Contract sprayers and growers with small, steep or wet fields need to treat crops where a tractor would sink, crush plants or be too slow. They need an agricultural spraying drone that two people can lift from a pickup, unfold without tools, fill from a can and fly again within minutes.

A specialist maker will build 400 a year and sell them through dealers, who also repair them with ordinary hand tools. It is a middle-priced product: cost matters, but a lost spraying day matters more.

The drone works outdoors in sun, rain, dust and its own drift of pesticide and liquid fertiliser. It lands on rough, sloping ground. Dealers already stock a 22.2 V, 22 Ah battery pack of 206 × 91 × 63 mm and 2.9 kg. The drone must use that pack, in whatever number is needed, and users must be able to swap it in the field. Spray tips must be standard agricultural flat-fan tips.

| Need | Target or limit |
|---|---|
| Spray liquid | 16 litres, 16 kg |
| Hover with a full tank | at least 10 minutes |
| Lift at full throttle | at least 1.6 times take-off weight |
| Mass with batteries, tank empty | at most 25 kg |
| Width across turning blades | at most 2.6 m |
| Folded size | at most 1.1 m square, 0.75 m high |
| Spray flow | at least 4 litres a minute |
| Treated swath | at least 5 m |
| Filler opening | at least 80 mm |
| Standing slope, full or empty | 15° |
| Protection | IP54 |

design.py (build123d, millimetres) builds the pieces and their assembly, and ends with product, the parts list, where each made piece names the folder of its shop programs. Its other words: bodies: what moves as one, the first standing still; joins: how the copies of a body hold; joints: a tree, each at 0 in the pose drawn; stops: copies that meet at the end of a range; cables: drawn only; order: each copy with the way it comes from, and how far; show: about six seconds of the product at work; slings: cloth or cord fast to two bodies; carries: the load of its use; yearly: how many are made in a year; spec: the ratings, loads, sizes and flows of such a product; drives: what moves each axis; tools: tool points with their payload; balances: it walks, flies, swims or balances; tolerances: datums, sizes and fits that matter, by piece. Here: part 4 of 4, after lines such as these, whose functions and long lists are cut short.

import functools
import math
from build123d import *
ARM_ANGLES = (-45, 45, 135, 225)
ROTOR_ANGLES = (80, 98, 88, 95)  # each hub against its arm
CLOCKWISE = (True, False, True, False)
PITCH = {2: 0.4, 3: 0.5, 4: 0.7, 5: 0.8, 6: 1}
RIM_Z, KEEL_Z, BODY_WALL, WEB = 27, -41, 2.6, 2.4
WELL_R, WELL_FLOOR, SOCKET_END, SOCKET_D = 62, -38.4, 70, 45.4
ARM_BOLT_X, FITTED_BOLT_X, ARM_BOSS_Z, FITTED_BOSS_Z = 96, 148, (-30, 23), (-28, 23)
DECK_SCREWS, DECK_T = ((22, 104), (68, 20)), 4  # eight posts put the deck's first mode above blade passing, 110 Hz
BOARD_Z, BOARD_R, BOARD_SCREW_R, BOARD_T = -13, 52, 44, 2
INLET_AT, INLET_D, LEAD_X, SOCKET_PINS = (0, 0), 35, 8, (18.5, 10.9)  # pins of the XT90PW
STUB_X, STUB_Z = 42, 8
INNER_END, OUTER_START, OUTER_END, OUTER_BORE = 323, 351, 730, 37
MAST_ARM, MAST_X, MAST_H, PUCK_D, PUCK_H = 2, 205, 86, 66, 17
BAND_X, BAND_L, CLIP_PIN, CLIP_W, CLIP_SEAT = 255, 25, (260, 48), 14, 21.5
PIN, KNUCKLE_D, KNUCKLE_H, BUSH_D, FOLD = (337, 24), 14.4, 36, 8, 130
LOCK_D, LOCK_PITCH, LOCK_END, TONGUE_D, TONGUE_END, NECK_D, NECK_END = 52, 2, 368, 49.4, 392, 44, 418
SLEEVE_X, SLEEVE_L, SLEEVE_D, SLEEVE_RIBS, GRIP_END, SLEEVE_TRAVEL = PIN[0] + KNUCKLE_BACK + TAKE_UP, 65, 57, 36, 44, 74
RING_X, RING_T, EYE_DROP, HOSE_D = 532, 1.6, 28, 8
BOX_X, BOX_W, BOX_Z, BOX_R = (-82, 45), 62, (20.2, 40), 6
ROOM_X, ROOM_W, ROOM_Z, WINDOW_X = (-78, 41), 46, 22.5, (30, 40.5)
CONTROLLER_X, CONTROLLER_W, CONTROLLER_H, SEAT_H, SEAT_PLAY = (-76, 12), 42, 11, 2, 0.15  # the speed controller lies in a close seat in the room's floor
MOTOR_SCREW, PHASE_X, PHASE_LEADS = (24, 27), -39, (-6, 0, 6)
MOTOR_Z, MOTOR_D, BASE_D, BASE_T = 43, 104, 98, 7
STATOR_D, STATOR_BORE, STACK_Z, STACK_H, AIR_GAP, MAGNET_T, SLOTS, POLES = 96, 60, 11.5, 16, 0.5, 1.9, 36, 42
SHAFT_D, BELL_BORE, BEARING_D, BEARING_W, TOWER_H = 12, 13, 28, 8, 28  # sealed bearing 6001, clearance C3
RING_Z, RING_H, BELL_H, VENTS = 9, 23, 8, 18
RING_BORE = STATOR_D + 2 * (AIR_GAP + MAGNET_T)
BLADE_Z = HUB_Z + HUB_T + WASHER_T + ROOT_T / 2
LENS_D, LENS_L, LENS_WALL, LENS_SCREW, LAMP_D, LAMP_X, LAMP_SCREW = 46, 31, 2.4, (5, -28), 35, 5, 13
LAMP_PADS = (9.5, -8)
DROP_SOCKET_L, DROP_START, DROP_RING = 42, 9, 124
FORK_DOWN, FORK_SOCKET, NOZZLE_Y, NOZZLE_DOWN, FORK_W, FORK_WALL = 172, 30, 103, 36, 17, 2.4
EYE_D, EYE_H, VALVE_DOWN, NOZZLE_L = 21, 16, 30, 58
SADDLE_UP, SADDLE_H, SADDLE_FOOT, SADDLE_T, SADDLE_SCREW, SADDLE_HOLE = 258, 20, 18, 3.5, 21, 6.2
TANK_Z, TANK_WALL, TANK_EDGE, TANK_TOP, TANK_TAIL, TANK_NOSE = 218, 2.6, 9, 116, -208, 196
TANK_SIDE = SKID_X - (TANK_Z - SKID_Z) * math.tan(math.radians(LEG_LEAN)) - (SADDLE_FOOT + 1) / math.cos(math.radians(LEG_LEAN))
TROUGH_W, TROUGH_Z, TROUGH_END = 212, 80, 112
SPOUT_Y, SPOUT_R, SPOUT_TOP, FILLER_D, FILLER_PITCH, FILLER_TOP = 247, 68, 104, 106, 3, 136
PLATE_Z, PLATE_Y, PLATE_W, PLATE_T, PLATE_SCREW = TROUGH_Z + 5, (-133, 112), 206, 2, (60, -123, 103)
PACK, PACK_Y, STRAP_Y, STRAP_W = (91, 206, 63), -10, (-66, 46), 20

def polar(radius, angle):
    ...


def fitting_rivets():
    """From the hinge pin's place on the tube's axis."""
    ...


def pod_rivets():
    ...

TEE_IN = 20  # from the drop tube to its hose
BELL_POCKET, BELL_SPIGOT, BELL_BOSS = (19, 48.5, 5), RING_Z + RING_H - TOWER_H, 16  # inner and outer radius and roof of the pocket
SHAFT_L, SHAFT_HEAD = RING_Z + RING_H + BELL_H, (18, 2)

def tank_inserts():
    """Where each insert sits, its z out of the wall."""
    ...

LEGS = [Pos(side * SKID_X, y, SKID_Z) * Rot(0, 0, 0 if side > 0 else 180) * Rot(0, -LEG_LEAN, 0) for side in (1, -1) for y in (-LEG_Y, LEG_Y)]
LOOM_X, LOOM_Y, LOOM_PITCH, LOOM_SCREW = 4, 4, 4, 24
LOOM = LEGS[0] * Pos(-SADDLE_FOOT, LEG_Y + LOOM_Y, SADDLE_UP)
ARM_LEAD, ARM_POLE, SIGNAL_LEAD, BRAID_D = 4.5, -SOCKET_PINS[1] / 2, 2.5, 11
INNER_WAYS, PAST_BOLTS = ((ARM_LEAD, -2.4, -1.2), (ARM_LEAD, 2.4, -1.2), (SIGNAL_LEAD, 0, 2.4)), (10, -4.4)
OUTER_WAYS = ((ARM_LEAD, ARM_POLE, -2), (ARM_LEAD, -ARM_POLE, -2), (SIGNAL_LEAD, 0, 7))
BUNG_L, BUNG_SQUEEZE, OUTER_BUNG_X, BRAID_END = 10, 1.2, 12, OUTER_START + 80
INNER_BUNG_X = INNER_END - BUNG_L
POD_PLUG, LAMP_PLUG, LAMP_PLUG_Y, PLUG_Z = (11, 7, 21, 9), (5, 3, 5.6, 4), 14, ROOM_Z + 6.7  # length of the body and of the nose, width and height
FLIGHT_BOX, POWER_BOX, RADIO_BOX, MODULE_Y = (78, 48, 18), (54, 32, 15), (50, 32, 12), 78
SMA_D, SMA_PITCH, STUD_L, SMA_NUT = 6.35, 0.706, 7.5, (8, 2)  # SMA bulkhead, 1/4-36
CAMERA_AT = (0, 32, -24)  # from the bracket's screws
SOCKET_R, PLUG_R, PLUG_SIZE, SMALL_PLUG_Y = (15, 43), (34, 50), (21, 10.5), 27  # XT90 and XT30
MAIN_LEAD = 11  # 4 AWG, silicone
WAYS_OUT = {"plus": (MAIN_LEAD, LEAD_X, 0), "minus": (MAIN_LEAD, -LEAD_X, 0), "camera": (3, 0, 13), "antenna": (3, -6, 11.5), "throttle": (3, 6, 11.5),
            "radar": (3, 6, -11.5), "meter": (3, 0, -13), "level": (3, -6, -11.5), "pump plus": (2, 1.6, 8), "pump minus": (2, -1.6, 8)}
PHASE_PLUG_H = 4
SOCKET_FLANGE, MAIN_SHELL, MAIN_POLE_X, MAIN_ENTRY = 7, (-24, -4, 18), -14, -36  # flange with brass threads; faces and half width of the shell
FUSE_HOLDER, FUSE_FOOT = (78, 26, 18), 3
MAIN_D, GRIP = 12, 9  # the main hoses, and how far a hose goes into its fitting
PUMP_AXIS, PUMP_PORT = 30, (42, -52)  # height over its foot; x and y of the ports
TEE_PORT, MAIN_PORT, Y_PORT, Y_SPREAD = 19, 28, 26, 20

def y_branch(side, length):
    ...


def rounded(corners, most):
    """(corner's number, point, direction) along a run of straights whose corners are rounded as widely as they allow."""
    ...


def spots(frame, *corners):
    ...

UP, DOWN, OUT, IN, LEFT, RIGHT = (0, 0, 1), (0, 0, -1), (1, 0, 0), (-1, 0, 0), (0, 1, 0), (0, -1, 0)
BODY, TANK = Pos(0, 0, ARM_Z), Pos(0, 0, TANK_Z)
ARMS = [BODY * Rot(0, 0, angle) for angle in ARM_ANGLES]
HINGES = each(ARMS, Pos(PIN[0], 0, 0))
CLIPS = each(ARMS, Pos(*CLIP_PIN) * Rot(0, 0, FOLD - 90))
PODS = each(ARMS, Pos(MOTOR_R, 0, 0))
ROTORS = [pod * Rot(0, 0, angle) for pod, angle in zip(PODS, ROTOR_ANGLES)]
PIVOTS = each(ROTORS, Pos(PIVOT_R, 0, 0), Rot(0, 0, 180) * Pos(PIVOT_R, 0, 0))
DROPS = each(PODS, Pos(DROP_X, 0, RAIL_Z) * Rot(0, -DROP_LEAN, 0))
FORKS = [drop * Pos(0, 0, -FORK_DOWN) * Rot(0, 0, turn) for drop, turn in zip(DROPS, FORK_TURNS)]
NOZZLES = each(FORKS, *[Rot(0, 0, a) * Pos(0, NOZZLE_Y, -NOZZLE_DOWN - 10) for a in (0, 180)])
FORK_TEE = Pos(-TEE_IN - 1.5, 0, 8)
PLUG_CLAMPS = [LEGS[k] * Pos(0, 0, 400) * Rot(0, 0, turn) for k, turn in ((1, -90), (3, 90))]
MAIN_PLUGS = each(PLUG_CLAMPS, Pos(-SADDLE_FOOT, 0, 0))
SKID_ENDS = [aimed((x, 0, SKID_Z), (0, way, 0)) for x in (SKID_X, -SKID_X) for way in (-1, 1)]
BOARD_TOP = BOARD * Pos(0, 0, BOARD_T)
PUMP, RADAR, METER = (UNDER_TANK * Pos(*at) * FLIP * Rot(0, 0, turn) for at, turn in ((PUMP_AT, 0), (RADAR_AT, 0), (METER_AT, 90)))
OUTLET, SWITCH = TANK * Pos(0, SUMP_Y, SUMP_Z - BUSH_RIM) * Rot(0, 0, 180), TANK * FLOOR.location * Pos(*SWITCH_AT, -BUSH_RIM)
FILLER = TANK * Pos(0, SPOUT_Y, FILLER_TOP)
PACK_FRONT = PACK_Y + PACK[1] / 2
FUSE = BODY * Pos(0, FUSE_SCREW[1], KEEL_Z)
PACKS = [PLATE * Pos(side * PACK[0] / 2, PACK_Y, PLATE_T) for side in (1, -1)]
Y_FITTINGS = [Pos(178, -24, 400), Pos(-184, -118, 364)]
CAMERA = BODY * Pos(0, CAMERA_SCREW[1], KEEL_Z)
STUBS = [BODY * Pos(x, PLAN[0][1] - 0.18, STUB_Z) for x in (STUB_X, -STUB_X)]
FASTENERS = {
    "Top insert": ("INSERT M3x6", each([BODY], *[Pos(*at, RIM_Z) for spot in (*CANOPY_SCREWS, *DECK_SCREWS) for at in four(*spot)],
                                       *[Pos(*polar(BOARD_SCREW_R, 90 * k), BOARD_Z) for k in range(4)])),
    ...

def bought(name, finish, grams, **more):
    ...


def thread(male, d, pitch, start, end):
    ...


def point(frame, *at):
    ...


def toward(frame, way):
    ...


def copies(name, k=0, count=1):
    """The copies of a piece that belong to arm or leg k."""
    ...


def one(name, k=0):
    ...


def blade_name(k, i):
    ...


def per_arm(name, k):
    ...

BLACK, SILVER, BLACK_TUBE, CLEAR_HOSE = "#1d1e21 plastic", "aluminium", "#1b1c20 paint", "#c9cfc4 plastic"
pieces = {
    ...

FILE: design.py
    "Cap tether": bought("cap retaining strap 106 mm", "black rubber", 9, material="rubber EPDM"),
    "Main tee": bought("push-in hose tee 12 mm", BLACK, 22, material="acetal (POM)"),
    "Y fitting": bought("push-in hose Y 12 to 8 mm", BLACK, 15, material="acetal (POM)"),
    "Fork tee": bought("push-in hose tee 8 mm", BLACK, 10, material="acetal (POM)"),
    "Nozzle inlet": bought("push-in stud 8 mm, M10 x 1 with thread sealant", "#2f4fa8 plastic", 4, material="acetal (POM)", threads=[thread(True, 10, 1, (0, 0, 0), (0, 0, -12))]),
    "Nozzle body": bought("spray nozzle body with diaphragm anti-drip valve 0.7 bar", BLACK, 27, material="acetal (POM)", threads=[thread(False, 10, 1, (0, 0, 0), (0, 0, -10))]),
    "Nozzle cap": bought("bayonet nozzle cap with seal and flat fan tip 110-015", "#13865c plastic", 7, material="acetal (POM)"),
    **{name: {"bought": standard, "finish": "brass" if standard.startswith("INSERT") else "stainless steel"} for name, (standard, _) in FASTENERS.items() if name != "Leg insert"},
    "Leg insert": bought("heat-set insert M4 x 8, 6.3 over the knurl, for a 5.6 hole", "brass", 1, material="brass C360", threads=[thread(False, 4, PITCH[4], (0, 0, 0), (0, 0, -8))]),
}

bodies = {"frame": ["Centre body-1"], "pump rotor": ["Pump rotor-1"], "filler cap": ["Filler cap-1", "Cap seal-1", "Breather valve-1"]}
joins, joints, stops, drives = [], [], [], []
LOCK_TURN = 360 * SLEEVE_TRAVEL / LOCK_PITCH
BLADE_SWING = 116
STOWED = {}

for k, (arm, pod, rotor) in enumerate(zip(ARMS, PODS, ROTORS)):
    n = k + 1
    bodies[f"arm {n}"] = [
        *(one(name, k) for name in ("Outer fitting", "Outer tube", "Arm hose ring", "Pod housing", "Speed controller", "Pod lid", "Phase grommet", "Motor base", "Stator", "Lamp lens",
                                    "Lamp board", "Drop socket", "Drop tube", "Drop hose ring", "Nozzle fork", "Fork tee", "Left nozzle hose", "Right nozzle hose",
                                    "Outer bung", "Phase plug", "Pod plug", "Lamp plug", "Preload washer", "Lens seal")), *copies("Pod rivet", k, 4),
        *(c for name in ("Bearing outer ring", "Fitting rivet", "Nozzle inlet", "Nozzle body", "Nozzle cap") for c in copies(name, k, 2)),
        *(c for name in ("Pod screw, thread lock", "Lid screw, thread lock", "Motor screw, thread lock", "Lamp screw", "Lens screw, nylon patch",
                         "Drop screw, thread lock", "Fork pinch screw", "Fork pinch nut") for c in per_arm(name, k))]
    bodies[f"sleeve {n}"] = [one("Lock sleeve", k)]
    bodies[f"rotor {n}"] = [*(one(name, k) for name in ("Motor shaft", "Motor bell", "Rotor ring", "Rotor magnets", "Bearing spacer", "Retainer", "Propeller hub", "Top bar")),
                            *copies("Bearing inner ring", k, 2), *copies("Pivot sleeve", k, 2), *copies("Friction washer", k, 4), *copies("Wave washer", k, 2),
                            *(c for name in ("Retainer screw, thread lock", "Hub screw, thread lock", "Blade screw, thread lock") for c in per_arm(name, k))]
    stowed = {f"blade {n}a": 180 - ROTOR_ANGLES[k], f"blade {n}b": -ROTOR_ANGLES[k], f"lock {n}": LOCK_TURN}
    STOWED.update(stowed)
    joints += [
        {"name": f"fold {n}", "type": "hinge", "on": "frame", "moves": f"arm {n}", "at": point(arm, *PIN), "axis": UP, "range": [0, FOLD], "after": stowed,
         "holds_by": [one("Lock sleeve", k), one("Inner fitting", k)]},
        {"name": f"lock {n}", "type": "screw", "on": f"arm {n}", "moves": f"sleeve {n}", "at": point(arm, SLEEVE_X, 0), "axis": toward(arm, OUT), "pitch": LOCK_PITCH,
         "range": [0, LOCK_TURN], "comes_out": True},
        {"name": f"rotor {n}", "type": "hinge", "on": f"arm {n}", "moves": f"rotor {n}", "at": point(pod, 0, 0, MOTOR_Z + TOWER_H / 2), "axis": DOWN if CLOCKWISE[k] else UP}]
    for i, letter in enumerate("ab"):
        bush = one("Blade bush", 2 * k + i)
        bodies[f"blade {n}{letter}"] = [blade_name(k, i), bush]
        joins.append([blade_name(k, i), bush, "overmould"])
        joints.append({"name": f"blade {n}{letter}", "type": "hinge", "on": f"rotor {n}", "moves": f"blade {n}{letter}", "at": point(PIVOTS[2 * k + i], 0, 0, BLADE_Z), "axis": UP,
                       "range": [-BLADE_SWING, BLADE_SWING], "holds_by": [one("Friction washer", 4 * k + 2 * i + 1), bush]})
    stops += [{"joint": f"fold {n}", "at": 0, "between": [one("Outer fitting", k), one("Inner fitting", k)]},
              {"joint": f"fold {n}", "at": FOLD, "between": [one("Outer fitting", k), one("Stowage clip", k)]}]
    drives.append({"joint": f"rotor {n}", "by": [one("Stator", k), one("Rotor magnets", k)], "rated": 4.5, "peak": 8, "speed": 3300 * 6, "brake": False})
    # the controller is stuck in its seat with thermal tape, the rotor ring is pressed on with retaining compound, and the plugs are held by their contact springs
    joins += [[one(a, k), one(b, k), how] for a, b, how in (
        ("Root collar", "Inner tube", "press"), ("Outer tube", "Outer fitting", "glue"), ("Arm hose ring", "Outer tube", "press"), ("Pod housing", "Outer tube", "clamp"),
        ("Speed controller", "Pod housing", "glue"), ("Stator", "Motor base", "glue"), ("Motor shaft", "Motor bell", "press"), ("Rotor ring", "Motor bell", "press"),
        ("Rotor magnets", "Rotor ring", "glue"), ("Drop hose ring", "Drop tube", "press"), ("Arm plug", "Arm socket", "press"), ("Leg socket", "Leg", "clamp"),
        ("Skid tee", "Leg", "clamp"), ("Leg clamp", "Leg", "clamp"), ("Phase grommet", "Pod lid", "press"), ("Drop tube", "Drop socket", "glue"), ("Nozzle fork", "Drop tube", "clamp"),
        ("Fitting pin", "Inner tube", "press"), ("Inner bung", "Inner tube", "press"), ("Outer bung", "Outer tube", "press"), ("Phase plug", "Motor base", "glue"), ("Phase plug", "Speed controller", "press"),
        ("Pod plug", "Speed controller", "press"), ("Lamp plug", "Speed controller", "press"))]
    joins += [[c, one("Outer tube", k), "stake"] for c in (*copies("Fitting rivet", k, 2), *copies("Pod rivet", k, 4))]
    joins += [[c, one("Inner fitting", k), "press"] for c in copies("Hinge bush", k, 2)]
    joins += [[one("Bearing outer ring", 2 * k), one("Motor base", k), "press"]]
    joins += [[cap, nozzle, "press"] for cap, nozzle in zip(copies("Nozzle cap", k, 2), copies("Nozzle body", k, 2))]  # a quarter-turn bayonet against its seal
    # hoses are held by the collets of their push-in fittings
    joins += [[one(f"{side} nozzle hose", k), end, "press"] for side, inlet in zip(("Left", "Right"), copies("Nozzle inlet", k, 2)) for end in (one("Fork tee", k), inlet)]
    joins += [[one("Arm socket", k), "Distribution board-1", "solder"], [one("Skid sleeve", k), one("Skid", k // 2), "press"], [one("Skid cap", k), one("Skid", k // 2), "press"]]

joints += [{"name": "pump", "type": "hinge", "on": "frame", "moves": "pump rotor", "at": point(PUMP, 0, 0, PUMP_AXIS), "axis": toward(PUMP, LEFT)},
           {"name": "filler cap", "type": "screw", "on": "frame", "moves": "filler cap", "at": point(FILLER), "axis": UP, "pitch": FILLER_PITCH, "range": [0, 2040], "comes_out": True}]
drives.append({"joint": "pump", "by": ["Pump body-1", "Pump rotor-1"], "rated": 0.15, "peak": 0.4, "speed": 3500 * 6, "brake": False})
joins += [[c, "Centre body-1", "press"] for name in ("Top insert", "Camera insert", "Fuse insert", "Leg insert") for c in copies(name, 0, len(FASTENERS[name][1]))]  # knurled, and melted in
joins += [["Outlet bush-1", "Tank-1", "snap"], ["Switch bush-1", "Tank-1", "snap"], ["Breather valve-1", "Filler cap-1", "snap"], ["Drain valve-1", "Centre body-1", "snap"],
          ["Outlet filter-1", "Outlet bush-1", "press"], ["Level switch-1", "Switch bush-1", "press"]]
joins += [[f"{name}-1", "Deck-1", "glue"] for name in ("Flight controller", "Power module", "Receiver")]  # on adhesive foam pads
joins += [[f"{name} connector-1", "Distribution board-1", "solder"] for name in ("Module", "Pump")]
# the loom plug is held by its seal and contact springs, and the filler neck is spin-welded
joins += [["Grommet-1", "Centre body-1", "snap"], ["Canopy gasket-1", "Centre body-1", "glue"], ["Antenna mast-1", one("Inner tube", MAST_ARM), "clamp"],
          ["GNSS antenna-1", "Antenna mast-1", "glue"], ["Leg clamp-5", "Leg-2", "clamp"], ["Leg clamp-6", "Leg-4", "clamp"], ["Loom plug-1", "Loom socket-1", "press"], ["Cap seal-1", "Filler cap-1", "press"],
          ["Filler strainer-1", "Filler neck-1", "rests"], ["Filler neck-1", "Tank-1", "weld"]]
HOSES = {"Suction hose-1": ("Outlet filter-1", "Pump body-1"), "Pressure hose-1": ("Pump body-1", "Flow meter-1"), "Meter hose-1": ("Flow meter-1", "Main tee-1"),
         "Right riser-1": ("Main tee-1", "Y fitting-1"), "Left riser-1": ("Main tee-1", "Y fitting-2")}
joins += [[name, end, "press"] for name, ends in HOSES.items() for end in ends]  # push-in collets
joins += [[one("Main plug", k), one("Main socket", k), "snap"] for k in range(2)]
joins += [[f"Battery strap-{i}", piece, "tie"] for i in (1, 2) for piece in ("Battery-1", "Battery-2", "Battery plate-1")]  # drawn tight and closed by hook and loop


def put(names, frame, way, travel):
    return {"put": [names] if isinstance(names, str) else names, "from": toward(frame, way), "travel": travel}


def drive(name, k=None, count=None):
    """Steps for a kind of fastener: all of them, or those of arm or leg k."""
    standard, places = FASTENERS[name]
    count = count or len(places) // 4
    steps = {}
    for i in range(len(places)) if k is None else range(k * count, (k + 1) * count):
        steps.setdefault(tuple(toward(places[i], UP)), []).append(one(name, i))
    travel = float(standard.split("x")[1]) + 4 if "x" in standard else 10
    return [{"put": names, "from": list(way), "travel": travel} for way, names in steps.items()]


def group(name, first, steps, frame, way, travel):
    return [{"group": name, "steps": [{"put": [first]}, *steps]}, put("@" + name, frame, way, travel)]


def rivet_steps(name, k, frame, seats):
    return [put(c, frame * seat, UP, 14) for c, seat in zip(copies(name, k, len(seats)), seats)]


def arm_steps(k):
    """The harness comes finished, with its set turns and a plug at each end, which passes the bolts and the cable way. It is drawn through each tube before that tube's bung goes in."""
    arm, n = ARMS[k], k + 1
    outer = [put(one("Outer tube", k), arm, OUT, 75), *rivet_steps("Fitting rivet", k, HINGES[k], fitting_rivets())]
    mast = [put("Antenna mast-1", arm, OUT, 140), *drive("Mast screw, thread lock"), *drive("Mast pinch screw"), *drive("Mast pinch nut"), put("GNSS antenna-1", arm, UP, 12)]
    return [put(one("Inner tube", k), arm, OUT, 110), put(one("Fitted arm bolt", k), arm, UP, 62), *drive("Arm bolt", k), *drive("Arm nut", k), put(one("Root collar", k), arm, OUT, 170),
            *(mast if k == MAST_ARM else drive("Blanking screw, thread lock", k - (k > MAST_ARM), 1)),
            put(one("Clip band", k), arm, OUT, 90), *drive("Band screw, thread lock", k), put(one("Inner bung", k), arm, OUT, 14),
            put(one("Inner fitting", k), arm, OUT, 60), put(one("Fitting pin", k), arm, DOWN, 12), *drive("Fitting screw, thread lock", k),
            put(one("Hinge bush", 2 * k), arm, UP, 18), put(one("Hinge bush", 2 * k + 1), arm, DOWN, 18),
            *group(f"outer arm {n}", one("Outer fitting", k), outer, arm, (1, 1, 0), 80),
            *drive("Hinge pin", k), *drive("Hinge nut", k), put(one("Lock sleeve", k), arm, OUT, 390), put(one("Arm hose ring", k), arm, OUT, 205), put(one("Outer bung", k), arm, OUT, 22),
            put(one("Stowage clip", k), CLIPS[k], OUT, 25), *drive("Clip bolt", k), *drive("Clip nut", k)]


def pod_steps(k):
    pod, drop, n = PODS[k], DROPS[k], k + 1
    lower, upper = ([one("Bearing outer ring", 2 * k + i), one("Bearing inner ring", 2 * k + i)] for i in (0, 1))
    # each bearing is pressed by its tight ring, and the lower inner ring is backed as the shaft enters it, so that no force crosses the balls
    bell = [put(one("Motor shaft", k), pod, UP, 45), put(one("Rotor ring", k), pod, DOWN, 10), put(one("Rotor magnets", k), pod, DOWN, 25),
            put(upper, pod, DOWN, 32), put(one("Bearing spacer", k), pod, DOWN, 24)]
    motor = [put(lower, pod, DOWN, 14), put(one("Preload washer", k), pod, UP, 14), put(one("Stator", k), pod, UP, 25), put(one("Phase plug", k), pod, DOWN, 8),
             *group(f"bell {n}", one("Motor bell", k), bell, pod, UP, 40), put(one("Retainer", k), pod, DOWN, 6), *drive("Retainer screw, thread lock", k)]
    nozzles = [put(copies("Nozzle body", k, 2), drop, DOWN, 12), put(copies("Nozzle inlet", k, 2), drop, UP, 25), put(copies("Nozzle cap", k, 2), drop, DOWN, 16)]
    return [put(one("Pod housing", k), pod, OUT, 115), *rivet_steps("Pod rivet", k, pod, pod_rivets()), *drive("Pod screw, thread lock", k),
            put(one("Speed controller", k), pod, UP, 25), {"put": [one("Pod plug", k), one("Lamp plug", k)], "path": [[(POD_PLUG[1] + 0.5) * v for v in toward(pod, OUT)], [0, 0, 20]]},
            *group(f"lid {n}", one("Pod lid", k), [put(one("Phase grommet", k), pod, DOWN, 14)], pod, UP, 20), *drive("Lid screw, thread lock", k),
            *group(f"motor {n}", one("Motor base", k), motor, pod, UP, 24), *drive("Motor screw, thread lock", k), put(one("Lens seal", k), pod, OUT, 6),
            *group(f"lamp {n}", one("Lamp lens", k), [put(one("Lamp board", k), pod, IN, 14), *drive("Lamp screw", k)], pod, OUT, 10), *drive("Lens screw, nylon patch", k),
            put(one("Drop socket", k), pod, DOWN, 10), *drive("Drop screw, thread lock", k), put(one("Drop tube", k), drop, DOWN, 40),
            put(one("Drop hose ring", k), drop, DOWN, 62), *group(f"fork {n}", one("Nozzle fork", k), nozzles, drop, DOWN, 52),
            *drive("Fork pinch screw", k), *drive("Fork pinch nut", k), put(one("Fork tee", k), FORKS[k], IN, 20),
            {"put": [one("Left nozzle hose", k), one("Right nozzle hose", k)], "in_place": "threaded"}]  # bent by hand into their fittings


def propeller_steps(k):
    washers = copies("Friction washer", k, 4)
    return [put(one("Propeller hub", k), BODY, UP, 10), *drive("Hub screw, thread lock", k), put(copies("Pivot sleeve", k, 2), BODY, UP, 10), put(washers[::2], BODY, UP, 15),
            *(step for i in (0, 1) for step in group(f"moulded blade {2 * k + i + 1}", blade_name(k, i), [put(one("Blade bush", 2 * k + i), BODY, UP, 15)], BODY, UP, 30)),
            put(washers[1::2], BODY, UP, 10), put(copies("Wave washer", k, 2), BODY, UP, 10),
            put(one("Top bar", k), BODY, UP, 15), *drive("Blade screw, thread lock", k)]


def leg_steps(k):
    leg = LEGS[k]
    return [put(one("Leg socket", k), BODY, DOWN, 10), *drive("Leg screw, thread lock", k), put(one("Leg", k), leg, DOWN, 65), *drive("Socket pinch screw", k), *drive("Socket pinch nut", k),
            *([put(one("Leg clamp", 4 + k // 2), leg, DOWN, 412)] if k % 2 else []), put(one("Leg clamp", k), leg, DOWN, 270)]


def skid_steps(side):
    ks = (2 * side, 2 * side + 1)
    tees = [put(one("Skid tee", k), SKID_ENDS[k], UP, 260) for k in ks]
    return [*group(f"skid {side + 1}", one("Skid", side), tees, LEGS[ks[0]], DOWN, 35),
            *(step for k in ks for step in (*drive("Skid bolt", k), *drive("Skid nut", k), *drive("Tee pinch screw", k), *drive("Tee pinch nut", k),
                                            put(one("Skid sleeve", k), SKID_ENDS[k], UP, 215), put(one("Skid cap", k), SKID_ENDS[k], UP, 16)))]


tank_steps = [*(put(one("Tank insert", i), TANK * at, UP, 15) for i, at in enumerate(tank_inserts())), put("Filler neck-1", BODY, UP, 8),
              put("Outlet bush-1", OUTLET, DOWN, 10), put("Switch bush-1", SWITCH, DOWN, 10),
              put("Outlet filter-1", OUTLET, DOWN, 32), put("Level switch-1", SWITCH, DOWN, 30), put(["Pump body-1", "Pump rotor-1"], PUMP, UP, 15),
              put("Flow meter-1", METER, UP, 15), put("Meter hose-1", METER, OUT, 12), put("Main tee-1", METER, OUT, 12),
              put("Terrain radar-1", RADAR, UP, 15), *drive("Floor screw, thread lock"),
              put(copies("Plate spacer", 0, 4), BODY, UP, 45), put("Battery plate-1", BODY, UP, 45), put(copies("Plate washer", 0, 4), BODY, UP, 45),
              *drive("Plate screw, thread lock"), put("Filler strainer-1", BODY, UP, 50)]
board_steps = [put(copies("Arm socket", 0, 4), BODY, UP, 5), put(["Module connector-1", "Pump connector-1"], BODY, UP, 15)]

order = [{"put": ["Centre body-1"]}, *drive("Top insert"), *drive("Camera insert"), *drive("Fuse insert"), *drive("Leg insert"),
         put("Grommet-1", BODY, DOWN, 10), put("Drain valve-1", BODY, UP, 12), put("Main fuse-1", BODY, DOWN, 10), *drive("Fuse screw"),
         *(step for k in range(4) for step in (*arm_steps(k), *pod_steps(k))),
         *(step for k in range(4) for step in leg_steps(k)), *drive("Clamp pinch screw"), *drive("Clamp pinch nut"),
         put(copies("Main socket", 0, 2), BODY, LEFT, 10), *drive("Main socket screw"),
         *group("tank", "Tank-1", tank_steps, BODY, DOWN, 360), *drive("Tank screw, thread lock"), put("Loom socket-1", LOOM, OUT, 10), *drive("Saddle screw"), put("Loom plug-1", LOOM, UP, 12),
         *skid_steps(0), *skid_steps(1),
         put("Y fitting-1", BODY, OUT, 40), put("Y fitting-2", BODY, IN, 40),
         {"put": [name for name in HOSES if name != "Meter hose-1"], "in_place": "threaded"},  # bent by hand into their fittings
         *group("distribution", "Distribution board-1", board_steps, BODY, UP, 50), *drive("Board screw"),
         *({"put": [one("Arm plug", k)], "path": [[9.5 * v for v in toward(arm, OUT)], [0, 0, 45]]} for k, arm in enumerate(ARMS)),
         put("Deck-1", BODY, UP, 10), *drive("Deck screw"), put(["Flight controller-1", "Power module-1", "Receiver-1"], BODY, UP, 10),
         put(copies("Radio antenna", 0, 2), BODY, LEFT, 10), {"put": copies("Antenna nut", 0, 2), "path": [[0, -4, 0], [0, 0, 30]]},
         put("Camera-1", BODY, DOWN, 10), *drive("Camera screw"),
         put("Canopy gasket-1", BODY, UP, 30), put("Canopy-1", BODY, UP, 30), put(copies("Sealing washer", 0, 8), BODY, UP, 10), *drive("Canopy screw"), *drive("Long canopy screw"),
         *(step for k in range(4) for step in propeller_steps(k)),
         *group("cap", "Filler cap-1", [put("Cap seal-1", BODY, DOWN, 28), put("Breather valve-1", BODY, UP, 14)], BODY, UP, 24), {"put": ["Cap tether-1"], "in_place": "opened"},
         *({"put": [f"Battery-{i}"], "path": [[0, 0, 6], [0, -310, 0]]} for i in (1, 2)), {"put": copies("Battery strap", 0, 2), "in_place": "threaded"},
         *(put(one("Main plug", k), plug, DOWN, 24) for k, plug in enumerate(MAIN_PLUGS))]

RED_LEAD, BLACK_LEAD, GREY_LEAD = "#b3261e rubber", "black rubber", "#3a3c40 rubber"
POLES_OF = ((1, RED_LEAD), (-1, BLACK_LEAD))


def cable(d, finish, *stretches):
    """Each stretch is (body, frame, corners in that frame)."""
    corners = [(body, at) for body, frame, *local in stretches for at in spots(frame, *local)]
    run = rounded([at for _, at in corners], 14 * d)
    return {"d": d, "finish": finish, "through": [[corners[i][0], [round(v, 2) for v in at], [round(v, 4) for v in way]] for i, at, way in run]}


def fixed(frame, *corners):
    return "frame", frame, *corners


def flight_port(n, side):
    """Out of socket n of the flight controller's fore or aft row, to the slot in the deck."""
    x, z = 9 * n - math.copysign(4.5, n), RIM_Z + DECK_T + FLIGHT_BOX[2] / 2
    return fixed(BODY, (x, side * (FLIGHT_BOX[1] / 2 + 4), z), (x, side * 44, z))


def arm_cables(k):
    arm, pod, body, (sx, sy) = ARMS[k], PODS[k], f"arm {k + 1}", (int(math.copysign(1, v)) for v in polar(1, ARM_ANGLES[k]))
    end, plug = CONTROLLER_X[1], BOARD_Z + BOARD_T + PLUG_SIZE[1] / 2

    def through_hinge(y, z):
        """From the inner bung over the hinge, on the tube's axis."""
        return fixed(arm, (INNER_END, y, z), (PIN[0] - 5, y, z)), (body, arm, (OUTER_START + 6, y, z), (BRAID_END, y, z))

    def to_pod(inner, outer, bend, phase):
        """Past the arm bolts on one side, and through two loose turns, which let the arm plug be drawn out of the well. Beyond the hinge three set turns
        pay out the 72 mm that folding takes and draw it back. Then up through the pod's window to the pod plug."""
        (_, y0, z0), (_, y, z) = inner, outer
        past = [(x, PAST_BOLTS[0] + y0, PAST_BOLTS[1] + z0) for x in (SOCKET_END + 6, FITTED_BOLT_X + 10)]
        loose = [(FITTED_BOLT_X + 34 + 12 * j, *polar(17, phase + 90 * j)) for j in range(8)]
        turns = [(BRAID_END + 28 + 18 * j, *polar(19, phase + 90 * j)) for j in range(12)]
        return (fixed(arm, *past, *loose, (INNER_BUNG_X - 20, y0, z0)), *through_hinge(y0, z0), (body, arm, (BRAID_END + 10, y0, z0), *turns),
                (body, pod, (OUTER_BUNG_X - 22, y, z), (bend, y, z), (bend, y, PLUG_Z), (end + POD_PLUG[0], y, PLUG_Z)))

    leads = [cable(ARM_LEAD, finish, fixed(arm, (PLUG_R[1], side * ARM_POLE, plug), (PLUG_R[1] + 6, side * ARM_POLE, plug)), *to_pod(inner, outer, WINDOW_X[1] - 4, phase))
             for (side, finish), inner, outer, phase in zip(POLES_OF, INNER_WAYS, OUTER_WAYS, (210, 330))]
    signal = cable(SIGNAL_LEAD, GREY_LEAD, flight_port(4 * sx, sy), fixed(BODY, (sx * 31.5, sy * 44, 7)), *to_pod(INNER_WAYS[2], OUTER_WAYS[2], WINDOW_X[1] - 5, 90))
    braid = cable(BRAID_D, "black fabric", *through_hinge(0, 0))  # a braided sleeve over the three, against chafing
    lamp = [cable(1.5, finish, (body, pod, (end + LAMP_PLUG[0], LAMP_PLUG_Y + side, PLUG_Z), (WINDOW_X[0] - 4, LAMP_PLUG_Y + side, PLUG_Z), (x, 10, PLUG_Z), (x, 10, 12),
                                (x, y, LAMP_PADS[1]), (BOX_X[1] + LAMP_X, y, LAMP_PADS[1])))
            for side, finish in POLES_OF for x, y in [(sum(WINDOW_X) / 2 + side, side * LAMP_PADS[0])]]
    phases = [cable(3.5, BLACK_LEAD, (body, pod, (PHASE_X, y, MOTOR_Z + PHASE_PLUG_H), (PHASE_X, y, MOTOR_Z + STACK_Z - 3.5))) for y in PHASE_LEADS]
    y_fitting, side, tee = Y_FITTINGS[sx < 0], sy, FORK_TEE.position
    spray = cable(HOSE_D, CLEAR_HOSE, fixed(y_fitting, y_branch(side, Y_PORT + 4 - GRIP), y_branch(side, Y_PORT + 34)),
                  fixed(arm, (BAND_X - 78, 0, -58), (BAND_X - 34, 0, -EYE_DROP), (BAND_X + 34, 0, -EYE_DROP)),
                  (body, arm, (PIN[0] + 60, 0, -60), (RING_X - 40, 0, -EYE_DROP), (RING_X + 60, 0, -EYE_DROP)),
                  (body, FORKS[k], *((-TEE_IN, 0, FORK_DOWN - DROP_RING + z) for z in (44, -4)), tee + Vector(0, 0, TEE_PORT - GRIP)))
    return [*leads, signal, braid, *lamp, *phases, spray]


def down_the_well(x, side, name):
    """Past the distribution board and straight through the grommet."""
    at, under = WAYS_OUT[name][1:], BOARD_Z - 12
    return fixed(BODY, (x, side * 57, BOARD_Z + 12), (x, side * 57, under), *((*at, z) for z in (under, WELL_FLOOR + 2, KEEL_Z - 3, KEEL_Z - 24)))


def by_the_loom(n, d, finish, above, below):
    """Way n of the loom down the right flank: from the body to the loom plug, and from its socket to what is under the tank."""
    y = LOOM_PITCH * (n - 2.5)
    return [cable(d, finish, *above, fixed(LOOM, (LOOM_X, y, 185), (LOOM_X, y, 24))),
            cable(d, finish, fixed(LOOM, (LOOM_X, y, -14), (LOOM_X, y, -60)), fixed(Pos(), (TANK_SIDE - 16, LOOM_Y + y, 166)), below)]


def pack_leads(k):
    """Each pack's own pair, with half a twist, to its own plug: from the plus terminal at +x to the plug's +y."""
    z, back, reach = TERMINAL_Z - PLATE_T, PACK[1] / 2, 70
    return [cable(MAIN_LEAD, finish, fixed(PACKS[k], (side * LEAD_X, back, z), (side * LEAD_X / 2, back + reach, z + side * LEAD_GAP / 2)),
                  fixed(MAIN_PLUGS[k], (PLUG_CLAMPS[k].position.Y + SADDLE_FOOT - PACK_FRONT - reach, side * LEAD_X, MAIN_ENTRY + side * LEAD_GAP / 2), (MAIN_SHELL[0], side * LEAD_X, MAIN_ENTRY)))
            for side, finish in POLES_OF]

def socket_leads(k):
    """The outer pole of each socket feeds the board: plus from the right pack, minus from the left. The inner poles are linked through the fuse.
    Each feed is tied to its link as far as the fuse, and to the other feed from there, so that no open loop lies under the compass."""
    side, finish = POLES_OF[k]
    w, d, h = FUSE_HOLDER
    y, under = 7 + d / 2, -h - LEAD_GAP / 2
    feed = cable(MAIN_LEAD, finish, fixed(MAIN_PLUGS[k], (MAIN_POLE_X, side * LEAD_X, 18), (MAIN_POLE_X, side * LEAD_X, 26), (MAIN_POLE_X - LEAD_GAP, 0, 52)),
                 fixed(FUSE, (side * (w / 2 + 28), y + LEAD_GAP, under + 2), (side * LEAD_GAP / 2, y, under - 4)),
                 fixed(BODY, (side * LEAD_GAP / 2, 0, KEEL_Z - 54), (side * LEAD_X, 0, KEEL_Z - 8), (side * LEAD_X, 0, BOARD_Z)))
    link = cable(MAIN_LEAD, POLES_OF[1 - k][1], fixed(MAIN_PLUGS[k], (MAIN_POLE_X, -side * LEAD_X, 18), (MAIN_POLE_X, -side * LEAD_X, 52)),
                 fixed(FUSE, (side * (w / 2 + 18), y, -h / 2), (side * w / 2, y, -h / 2)))
    return [feed, link]


TERMINAL_Z, LEAD_GAP = 52, MAIN_LEAD + 1  # LEAD_GAP: from middle to middle in a tied pair
DECK_Z = RIM_Z + DECK_T

# Supply rails
#   44.4 V, 110 A in hover, 300 A for seconds: two 6S packs, each on its own latching 250 A anti-spark plug, which are the isolators > 4 AWG leads (220 A) > distribution board (300 A).
#     The series link between the two sockets runs through the 200 A slow fuse, the weakest member, which bears 300 A for 20 s. Each pack is charged alone, by its plug and its balance socket.
#   44.4 V, 27 A in hover, 74 A peak, four times: XT90 on the board > 12 AWG pair, sleeved through the arm and its hinge > pod plug > speed controller.
#   44.4 V, 2 A: 5 A fuse > XT30 on the board > pump. 44.4 V, 1 A: 3.15 A fuse > XT30 on the board > power module. Both fuses break 1500 A at 350 V DC.
#   5 V, 3 A and 12 V, 2 A: power module > flight controller, which hands them on through its sockets. 5 V, 0.2 A: each speed controller > lamp plug > its lamp board.
# Motors and sensors
#   Rotors: three phase leads and a plug into the speed controller under each motor; its throttle and telemetry cable comes from the flight controller. No brake, no encoder.
#   Pump: built-in driver, with a throttle cable from the flight controller. All that is under the tank unplugs at the loom plug.
#   Satellite antenna and compass, terrain radar, flow meter, level switch: one cable each to the flight controller, with its own supply pair and its data cores.
#   Receiver: a control and a telemetry cable to the flight controller. Camera (one such cable) and two antennas (coaxial): to the receiver.
#   Stop: the disarm command, the flight controller's cut-off at 60 degrees of tilt, or either main plug.
cables = [
    *(lead for k in range(4) for lead in arm_cables(k)),
    *(lead for k in range(2) for lead in (*pack_leads(k), *socket_leads(k))),
    *(cable(2, finish, fixed(BOARD_TOP, (2.5 * side, -SMALL_PLUG_Y, 20), (2.5 * side, -SMALL_PLUG_Y, 28)),
            fixed(BODY, (1.5 * side - 4.5, -46, 21), *((1.5 * side - 4.5, y, DECK_Z + POWER_BOX[2] / 2) for y in (-46, POWER_BOX[1] / 2 + 4 - MODULE_Y)))) for side, finish in POLES_OF),
    cable(3, GREY_LEAD, flight_port(1, -1), fixed(BODY, (4.5, POWER_BOX[1] / 2 + 4 - MODULE_Y, DECK_Z + POWER_BOX[2] / 2))),
    *(cable(3, GREY_LEAD, flight_port(n, 1), fixed(BODY, (9 * (n + 1), MODULE_Y - RADIO_BOX[1] / 2 - 4, DECK_Z + RADIO_BOX[2] / 2))) for n in (-1, -2)),
    *(cable(1.2, BLACK_LEAD, fixed(BODY, *((side * 10, MODULE_Y + y, DECK_Z + 6) for y in (RADIO_BOX[1] / 2, 34)), (side * STUB_X, 150, 31), (side * STUB_X, 162, 31)),
            fixed(stub, (0, -STUD_L - 3.5, 0), (0, -STUD_L, 0))) for side, stub in zip((1, -1), STUBS)),
    cable(3, BLACK_LEAD, fixed(BODY, *((9, y, DECK_Z + RADIO_BOX[2] / 2) for y in (MODULE_Y - RADIO_BOX[1] / 2 - 4, 44))), down_the_well(9, 1, "camera"),
          fixed(CAMERA, (0, CAMERA_AT[1] - 16, CAMERA_AT[2]))),
    cable(3, BLACK_LEAD, flight_port(-3, 1), down_the_well(-22.5, 1, "antenna"),
          fixed(BODY, (-60, 100, -62)), fixed(ARMS[MAST_ARM], (MAST_X - 40, 12, -48), (MAST_X - 16, 50, -20), (MAST_X - 16, 46, 40), (MAST_X - 24, 22, MAST_H), (MAST_X - 22, 20, MAST_H + 4))),
    *(lead for side, finish in POLES_OF for lead in by_the_loom(
        3.5 + side / 2, 2, finish, [fixed(BOARD_TOP, (2.5 * side, SMALL_PLUG_Y, 20), (2.5 * side, SMALL_PLUG_Y, 30), (10 * side, 57, 30)), down_the_well(10 * side, 1, "pump plus" if side > 0 else "pump minus")],
        fixed(PUMP, (120, 14 - 2 * side, 44), (20.7, 14 - 2 * side, 44)))),
    *by_the_loom(2, 3, GREY_LEAD, [flight_port(3, 1), down_the_well(22.5, 1, "throttle")], fixed(PUMP, (120, 24, 44), (20.7, 24, 44))),
    *by_the_loom(0, 3, GREY_LEAD, [flight_port(3, -1), down_the_well(22.5, -1, "radar")], fixed(RADAR, (115, 0, 6), (33, 0, 8))),
    *by_the_loom(1, 3, GREY_LEAD, [flight_port(2, -1), down_the_well(13.5, -1, "meter")], fixed(METER, (0, -60, 25), (0, -12, 25))),
    *by_the_loom(5, 3, GREY_LEAD, [flight_port(-2, -1), down_the_well(-13.5, -1, "level")], fixed(SWITCH, (70, 0, -4), (8.5, 0, -4))),
]

FOLDED = {f"fold {n}": FOLD for n in range(1, 5)}
product = {
    "name": "Crop-spraying quadcopter drone, 16 litres",
    "yearly": 400,
    "pieces": pieces, "bodies": bodies, "joins": joins, "joints": joints, "stops": stops, "drives": drives, "cables": cables, "order": order,
    "tolerances": {"Motor base": {"datums": [[30, 0, 0]], "features": [{"at": [0, 0, z], "size": [-0.007, 0.007], "ra": 0.8} for z in (BEARING_W / 2, TOWER_H - BEARING_W / 2)]},
                   "Rotor ring": {"datums": [[MOTOR_D / 2 - 1, 0, RING_H]], "features": [{"at": [RING_BORE / 2, 0, RING_H - 2], "size": "js7", "ra": 1.6}]},
                   "Motor bell": {"datums": [[30, 0, BELL_H]], "features": [{"at": [RING_BORE / 2, 0, -BELL_SPIGOT / 2], "size": "js7", "ra": 1.6}]},
                   "Motor shaft": {"datums": [[8, 0, SHAFT_L]], "features": [{"at": [d / 2, 0, z], "size": "js5", "ra": 0.4} for d, z in ((SHAFT_D, TOWER_H / 2), (BELL_BORE, SHAFT_L - 5))]}},
    "slings": [["Cap tether-1", "frame", "filler cap"]],
    "balances": True,  # it flies, and stands on its skids without power
    "tools": [{"on": "Tank-1", "at": [0, 0, TANK_Z + TROUGH_Z], "payload_kg": 16}],
    "carries": [{"on": ["Tank-1"], "newtons": 160}],
    # 36.5 kg at take-off, less 16 litres of liquid; watts and rpm are those of hovering with a full tank
    "spec": {"grams": 20500, "volts": 44.4, "watts": 4900, "run_hours": 0.17, "ip": 54, "use": "outdoor, wet", "rpm": 2400,
             "loads": [{"on": "Pod housing-1", "newtons": 175, "way": UP, "at": point(PODS[0], 0, 0, BOX_Z[1])}],
             "flows": [{"of": "water", "bar": 4, "in": point(OUTLET, 0, 0, 16), "out": point(Y_FITTINGS[0], *y_branch(1, Y_PORT)), "bore": 5},
                       {"of": "water", "bar": 4, "in": point(FORKS[0] * FORK_TEE, 0, 0, TEE_PORT - 4), "out": point(NOZZLES[0], 0, 0, -NOZZLE_L - 23), "bore": 0.9}]},
    "show": [{"move": STOWED, "seconds": 0.8}, {"move": FOLDED, "seconds": 1}, {"move": dict.fromkeys(FOLDED, 0), "seconds": 1}, {"move": dict.fromkeys(STOWED, 0), "seconds": 0.8},
             {"light": True, "seconds": 0.3}, {"move": {**{f"rotor {n}": 2160 for n in range(1, 5)}, "pump": 2880}, "seconds": 3, "steady": True}],
}
